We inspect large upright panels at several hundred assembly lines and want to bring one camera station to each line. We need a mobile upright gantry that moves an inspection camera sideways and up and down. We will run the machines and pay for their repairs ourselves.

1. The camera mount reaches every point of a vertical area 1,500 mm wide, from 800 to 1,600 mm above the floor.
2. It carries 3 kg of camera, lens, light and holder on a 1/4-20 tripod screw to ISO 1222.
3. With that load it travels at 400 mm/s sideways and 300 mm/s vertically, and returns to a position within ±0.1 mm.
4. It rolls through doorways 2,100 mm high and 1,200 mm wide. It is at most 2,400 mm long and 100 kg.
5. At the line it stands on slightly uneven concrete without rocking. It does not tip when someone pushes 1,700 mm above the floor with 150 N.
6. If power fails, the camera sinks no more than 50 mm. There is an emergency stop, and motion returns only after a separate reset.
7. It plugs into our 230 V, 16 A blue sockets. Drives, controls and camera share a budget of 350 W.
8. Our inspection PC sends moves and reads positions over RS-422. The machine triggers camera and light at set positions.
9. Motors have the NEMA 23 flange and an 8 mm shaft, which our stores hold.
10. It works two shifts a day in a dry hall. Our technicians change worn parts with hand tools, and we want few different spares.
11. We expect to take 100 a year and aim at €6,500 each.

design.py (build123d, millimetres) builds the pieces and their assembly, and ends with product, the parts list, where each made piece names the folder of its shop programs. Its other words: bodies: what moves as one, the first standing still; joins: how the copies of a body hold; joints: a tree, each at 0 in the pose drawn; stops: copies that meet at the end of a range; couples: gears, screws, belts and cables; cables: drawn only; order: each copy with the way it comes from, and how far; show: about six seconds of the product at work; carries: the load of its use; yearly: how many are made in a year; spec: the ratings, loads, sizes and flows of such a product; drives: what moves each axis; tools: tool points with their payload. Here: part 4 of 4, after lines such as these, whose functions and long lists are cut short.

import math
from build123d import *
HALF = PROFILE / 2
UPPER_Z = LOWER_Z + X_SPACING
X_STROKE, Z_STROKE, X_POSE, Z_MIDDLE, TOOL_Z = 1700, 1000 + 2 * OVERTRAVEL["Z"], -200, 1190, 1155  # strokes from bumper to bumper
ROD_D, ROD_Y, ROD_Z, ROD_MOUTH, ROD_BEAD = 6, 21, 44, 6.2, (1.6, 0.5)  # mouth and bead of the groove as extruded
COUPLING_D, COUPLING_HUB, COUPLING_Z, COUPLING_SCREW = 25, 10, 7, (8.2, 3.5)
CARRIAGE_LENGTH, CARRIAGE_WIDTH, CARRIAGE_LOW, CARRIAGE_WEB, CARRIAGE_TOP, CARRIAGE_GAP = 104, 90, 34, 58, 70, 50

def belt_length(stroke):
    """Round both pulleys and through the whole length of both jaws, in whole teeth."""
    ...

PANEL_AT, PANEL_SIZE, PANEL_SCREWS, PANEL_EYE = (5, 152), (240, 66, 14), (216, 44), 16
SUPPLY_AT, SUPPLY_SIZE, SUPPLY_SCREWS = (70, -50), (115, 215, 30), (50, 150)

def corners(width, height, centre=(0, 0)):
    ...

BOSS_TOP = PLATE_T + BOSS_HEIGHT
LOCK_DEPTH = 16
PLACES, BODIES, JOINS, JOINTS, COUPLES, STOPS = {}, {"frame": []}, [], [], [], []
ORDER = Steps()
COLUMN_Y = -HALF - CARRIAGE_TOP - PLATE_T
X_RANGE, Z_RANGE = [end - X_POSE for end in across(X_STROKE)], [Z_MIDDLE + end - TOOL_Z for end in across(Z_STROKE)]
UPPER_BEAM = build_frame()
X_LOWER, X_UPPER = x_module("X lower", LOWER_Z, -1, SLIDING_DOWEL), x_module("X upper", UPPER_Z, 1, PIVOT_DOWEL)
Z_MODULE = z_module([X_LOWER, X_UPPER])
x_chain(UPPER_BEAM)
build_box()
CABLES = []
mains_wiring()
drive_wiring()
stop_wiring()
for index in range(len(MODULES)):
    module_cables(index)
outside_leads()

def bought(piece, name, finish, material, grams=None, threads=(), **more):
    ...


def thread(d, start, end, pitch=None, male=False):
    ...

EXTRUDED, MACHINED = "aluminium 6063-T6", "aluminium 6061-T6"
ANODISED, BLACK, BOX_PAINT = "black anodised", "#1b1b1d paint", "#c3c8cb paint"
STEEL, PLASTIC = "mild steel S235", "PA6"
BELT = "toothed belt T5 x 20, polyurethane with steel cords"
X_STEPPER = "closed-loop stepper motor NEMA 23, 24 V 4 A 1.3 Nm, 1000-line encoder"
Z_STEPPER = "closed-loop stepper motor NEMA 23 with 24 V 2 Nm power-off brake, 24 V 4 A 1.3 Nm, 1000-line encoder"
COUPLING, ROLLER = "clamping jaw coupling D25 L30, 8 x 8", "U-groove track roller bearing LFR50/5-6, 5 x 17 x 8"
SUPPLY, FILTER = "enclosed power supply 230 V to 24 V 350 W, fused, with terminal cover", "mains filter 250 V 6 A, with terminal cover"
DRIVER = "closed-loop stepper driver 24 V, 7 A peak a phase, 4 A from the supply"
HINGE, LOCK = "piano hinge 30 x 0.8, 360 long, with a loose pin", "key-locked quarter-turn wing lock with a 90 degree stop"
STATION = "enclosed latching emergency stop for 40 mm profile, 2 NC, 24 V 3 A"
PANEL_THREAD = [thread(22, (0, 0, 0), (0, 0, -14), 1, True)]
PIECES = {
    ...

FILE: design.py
    **bought("X belt", f"{BELT}, open length {belt_length(X_STROKE)}", "black rubber", "TPU", 170),
    **bought("Z belt", f"{BELT}, open length {belt_length(Z_STROKE)}", "black rubber", "TPU", 110),
    **bought("Coupling hub", COUPLING, "aluminium", MACHINED, 13,
             [thread(3, (COUPLING_SCREW[0], -0.5, COUPLING_HUB / 2), (COUPLING_SCREW[0], -9, COUPLING_HUB / 2))]),
    **bought("Coupling spider", COUPLING, "#c0281e plastic", "TPU", 3),
    **bought("X motor flange", X_STEPPER, "aluminium", "aluminium A380", 70),
    **bought("X motor stator", X_STEPPER, BLACK, STEEL, 430),
    **bought("X motor encoder", X_STEPPER, "aluminium", "aluminium A380", 90),
    **bought("X motor rotor", X_STEPPER, "steel", STEEL, 170),
    **bought("Z motor flange", Z_STEPPER, BLACK, "aluminium A380", 70),
    **bought("Z motor stator", Z_STEPPER, BLACK, STEEL, 520),
    **bought("Z motor brake", Z_STEPPER, BLACK, STEEL, 420),
    **bought("Z motor encoder", Z_STEPPER, "aluminium", "aluminium A380", 50),
    **bought("Z motor rotor", Z_STEPPER, "steel", STEEL, 220),
    **bought("Proximity switch", "inductive proximity switch NPN 24 V, range 4 mm", "black plastic", PLASTIC, 10),
    **bought("Slot cover", f"snap-in cover strip for slot 5, {X_STROKE} long", "grey plastic", "PP", 14),
    **bought("Cable chain", "cable chain 7 x 15, 52 links with end links", "black plastic", "PA6-GF30", 130),
    **bought("X chain bend", "cable chain 15 x 15, radius 48, 51 links", "black plastic", "PA6-GF30", 230),
    **bought("X chain end", "end bracket with strain relief for cable chain 15 x 15", "black plastic", "PA6-GF30", 6),
    **bought("Chain guide", "slide strip with side guide for slot 8, 2040 long", "black plastic", "HDPE", 160),
    **bought("Camera socket", "in-line socket M8, 8 poles, 24 V 1.5 A", "black plastic", PLASTIC, 8),
    **bought("Box leaf", HINGE, BOX_PAINT, STEEL, 38),
    **bought("Door leaf", HINGE, BOX_PAINT, STEEL, 38),
    **bought("Hinge pin", HINGE, "zinc steel", STEEL, 13),
    **bought("Trunk clip", "P-clip 26 mm with a long tab, for M8", "black plastic", PLASTIC, 5),
    **bought("Beam clip", "P-clip 13 mm with a long tab, for M8", "black plastic", PLASTIC, 3),
    **bought("Column clip", "P-clip 13 mm, for M4", "black plastic", PLASTIC, 1.5),
    **bought("Lead clip", "P-clip 11 mm, for M4", "black plastic", PLASTIC, 1.2),
    **bought("Socket clip", "P-clip 10 mm, for M4", "black plastic", PLASTIC, 1.2),
    **bought("Lock barrel", LOCK, "chrome", "zinc", 35, PANEL_THREAD),
    **bought("Lock knob", LOCK, "chrome", "zinc", 55, [thread(5, (0, 0, -LOCK_DEPTH - 3.1), (0, 0, 6.9 - LOCK_DEPTH))]),
    **bought("Lock tongue", "cranked lock tongue 42, square 8", "zinc steel", STEEL, 22),
    **bought("Push button", "push button switch 22 mm, 24 V 2 A", "chrome", "stainless steel 304", 40, PANEL_THREAD),
    **bought("Stop button", "latching emergency stop switch 22 mm, 2 NC, 24 V 3 A", "#b3202c plastic", PLASTIC, 45, PANEL_THREAD),
    **bought("Stop station", STATION, "#e0b414 plastic", PLASTIC, 90),
    **bought("Station button", STATION, "#b3202c plastic", PLASTIC, 20),
    **bought("Operator panel", "operator panel with display and keys, 24 V 3 W", "black plastic", "ABS", 280,
             [thread(4, (*p, 0), (*p, 8)) for p in corners(*PANEL_SCREWS)]),
    **bought("Supply terminals", SUPPLY, "black plastic", PLASTIC, 20),
    **bought("Supply terminal cover", SUPPLY, "clear", "PC V0", 2),
    **bought("Power supply", SUPPLY, "aluminium", "aluminium 5052-H32", 740,
             [thread(4, (*p, 0), (*p, 6)) for p in corners(*SUPPLY_SCREWS)]),
    **bought("Stepper driver", DRIVER, "black plastic", "aluminium 6063-T6", 260),
    **bought("Driver plugs", DRIVER, "#3f9c4a plastic", PLASTIC, 20),
    **bought("Mains filter", FILTER, "zinc steel", STEEL, 100),
    **bought("Filter terminals", FILTER, "black plastic", PLASTIC, 10),
    **bought("Filter terminal cover", FILTER, "clear", "PC V0", 1),
    **bought("DIN rail", "top-hat rail 35 x 7.5, 200 long", "zinc steel", STEEL, 65),
    **bought("Breaker", "circuit breaker, two poles, C6 230 V", "white plastic", PLASTIC, 220),
    **bought("Contactor", "modular contactor 25 A with mirror contact, coil 24 V", "dark grey plastic", PLASTIC, 130),
    **bought("Safety relay", "two-channel safety relay 24 V, monitored reset, one contact at once and two after 0.3 s", "#e0b414 plastic", PLASTIC, 190),
    **bought("Fuse terminals", "fuse terminal block, 5 ways, fuses 5 x 20: 3 x T5 A, T2 A, T1 A", "black plastic", PLASTIC, 80),
    **bought("Mains terminals", "mains terminal block L, N, PE, 230 V 24 A", "grey plastic", PLASTIC, 30),
    **bought("Mains plug", "mains plug IEC 60309, 230 V 16 A", "#2f5fb0 plastic", PLASTIC, 110),
    **bought("Cable connector", "in-line cable connector, 8 poles, 5 A", "#2f5fb0 plastic", PLASTIC, 18),
    **bought("Terminal block", "terminal block, 12 ways, 24 A, with earth terminals", "grey plastic", PLASTIC, 100),
}

RUNNING_FORCE, HOLDING_FORCE = 70, 102  # one motor: 0.9 and 1.3 N m on the pulley's pitch radius

product = {
    "name": "Belt-driven gantry vision inspection platform",
    "yearly": 100,
    "pieces": PIECES,
    "bodies": BODIES,
    "joins": JOINS,
    "joints": [
        {"name": "X", "type": "slide", "on": "frame", "moves": "column", "at": [X_POSE, -HALF - ROD_Z, UPPER_Z], "axis": [1, 0, 0], "range": X_RANGE},
        {"name": "Z", "type": "slide", "on": "column", "moves": "tool", "at": [X_POSE, COLUMN_Y - ROD_Z, TOOL_Z], "axis": [0, 0, 1], "range": Z_RANGE},
        *JOINTS],
    "stops": STOPS,
    "couples": COUPLES,
    "drives": [
        # X has two motors in step, one on each module; the upper is named, and the forces are those of both
        {"joint": "X", "by": [X_UPPER.stator, X_UPPER.rotor], "rated": 2 * RUNNING_FORCE, "peak": 2 * HOLDING_FORCE, "speed": 400},
        {"joint": "Z", "by": [Z_MODULE.stator, Z_MODULE.rotor], "rated": RUNNING_FORCE, "peak": HOLDING_FORCE, "speed": 300, "brake": True}],
    "tools": [{"on": "Tool plate-1", "at": [X_POSE, COLUMN_Y - CARRIAGE_TOP - BOSS_TOP, TOOL_Z], "payload_kg": 3}],
    # 230 V, 2 A: blue plug (the means of isolation), cord, mains terminals, C6 breaker, filter, supply. The door needs its key, and all terminals are IP2X.
    # Earth: terminal block to rail and plate, filter, supply, box stud, door stud, the lug on the rear base rail, and a core in each motor cable.
    # 24 V, 14.6 A from the supply, on 2.5 mm2 (20 A) as far as the fuses, and back on the same:
    #   through contactors K1 and K2 in series (25 A) and a T5 A fuse each, on 1 mm2, to the three drivers of 4 A;
    #   through T2 A to the board, 0.8 A: panel, six switches, its own 5 V, the camera (0.3 A) and the Z brake (0.2 A);
    #   through T1 A to the safety relay and both contactor coils, 0.3 A.
    # Stop: each NC contact of the button lies in one channel of the relay, in series with one of the second button, whose lead goes into the guard lead's plug.
    #   Contact 13-14 opens at once: the brake closes against the board's 33 V clamp in about 20 ms, and the board ramps all axes down.
    #   Contacts 37-38 and 47-48 drop K1 and K2 0.3 s later, so the Z motor holds its load until the brake has it.
    #   Power returns only on the left door button (reset), through the mirror contacts of K1 and K2; the right one starts and pauses.
    # Each motor has a power cable and an encoder cable to its driver. Any driver's alarm stops all three, at 2 mm of lag at most; the column's plates follow 16.
    # The host lead is RS-422 to the board: moves in, positions out. The camera's lead has 24 V, trigger and strobe from the board, and two data pairs.
    # Those pairs branch off to the host at the lead's connector on the coil, and the guard lead's four cores are drawn to one terminal
    # The brake's pair runs in the Z encoder's cable, and is drawn only as far as that cable's plug
    # Each module has one four-core cable to its two switches; the splice is drawn at the home switch
    "cables": CABLES,
    # Screws in the modules and the column go in with medium threadlocker. The box is painted after its welds and wired with the door open
    "order": ORDER,
    "carries": [{"on": ["Tool plate-1"], "newtons": 30}],
    "show": [{"move": {"X": -600, "Z": 500}, "seconds": 1.7}, {"move": {"X": 1000}, "seconds": 4}, {"move": {"Z": -420}, "seconds": 3.1},
             {"move": {"X": -600}, "seconds": 4}, {"move": {"X": 0, "Z": 0}, "seconds": 1.5}],
    "spec": {"grams": 87000, "volts": 230, "watts": 350, "mates": [["Camera screw-1", "1/4-20"], ["Motor adapter-1", "NEMA 23"]]},
}
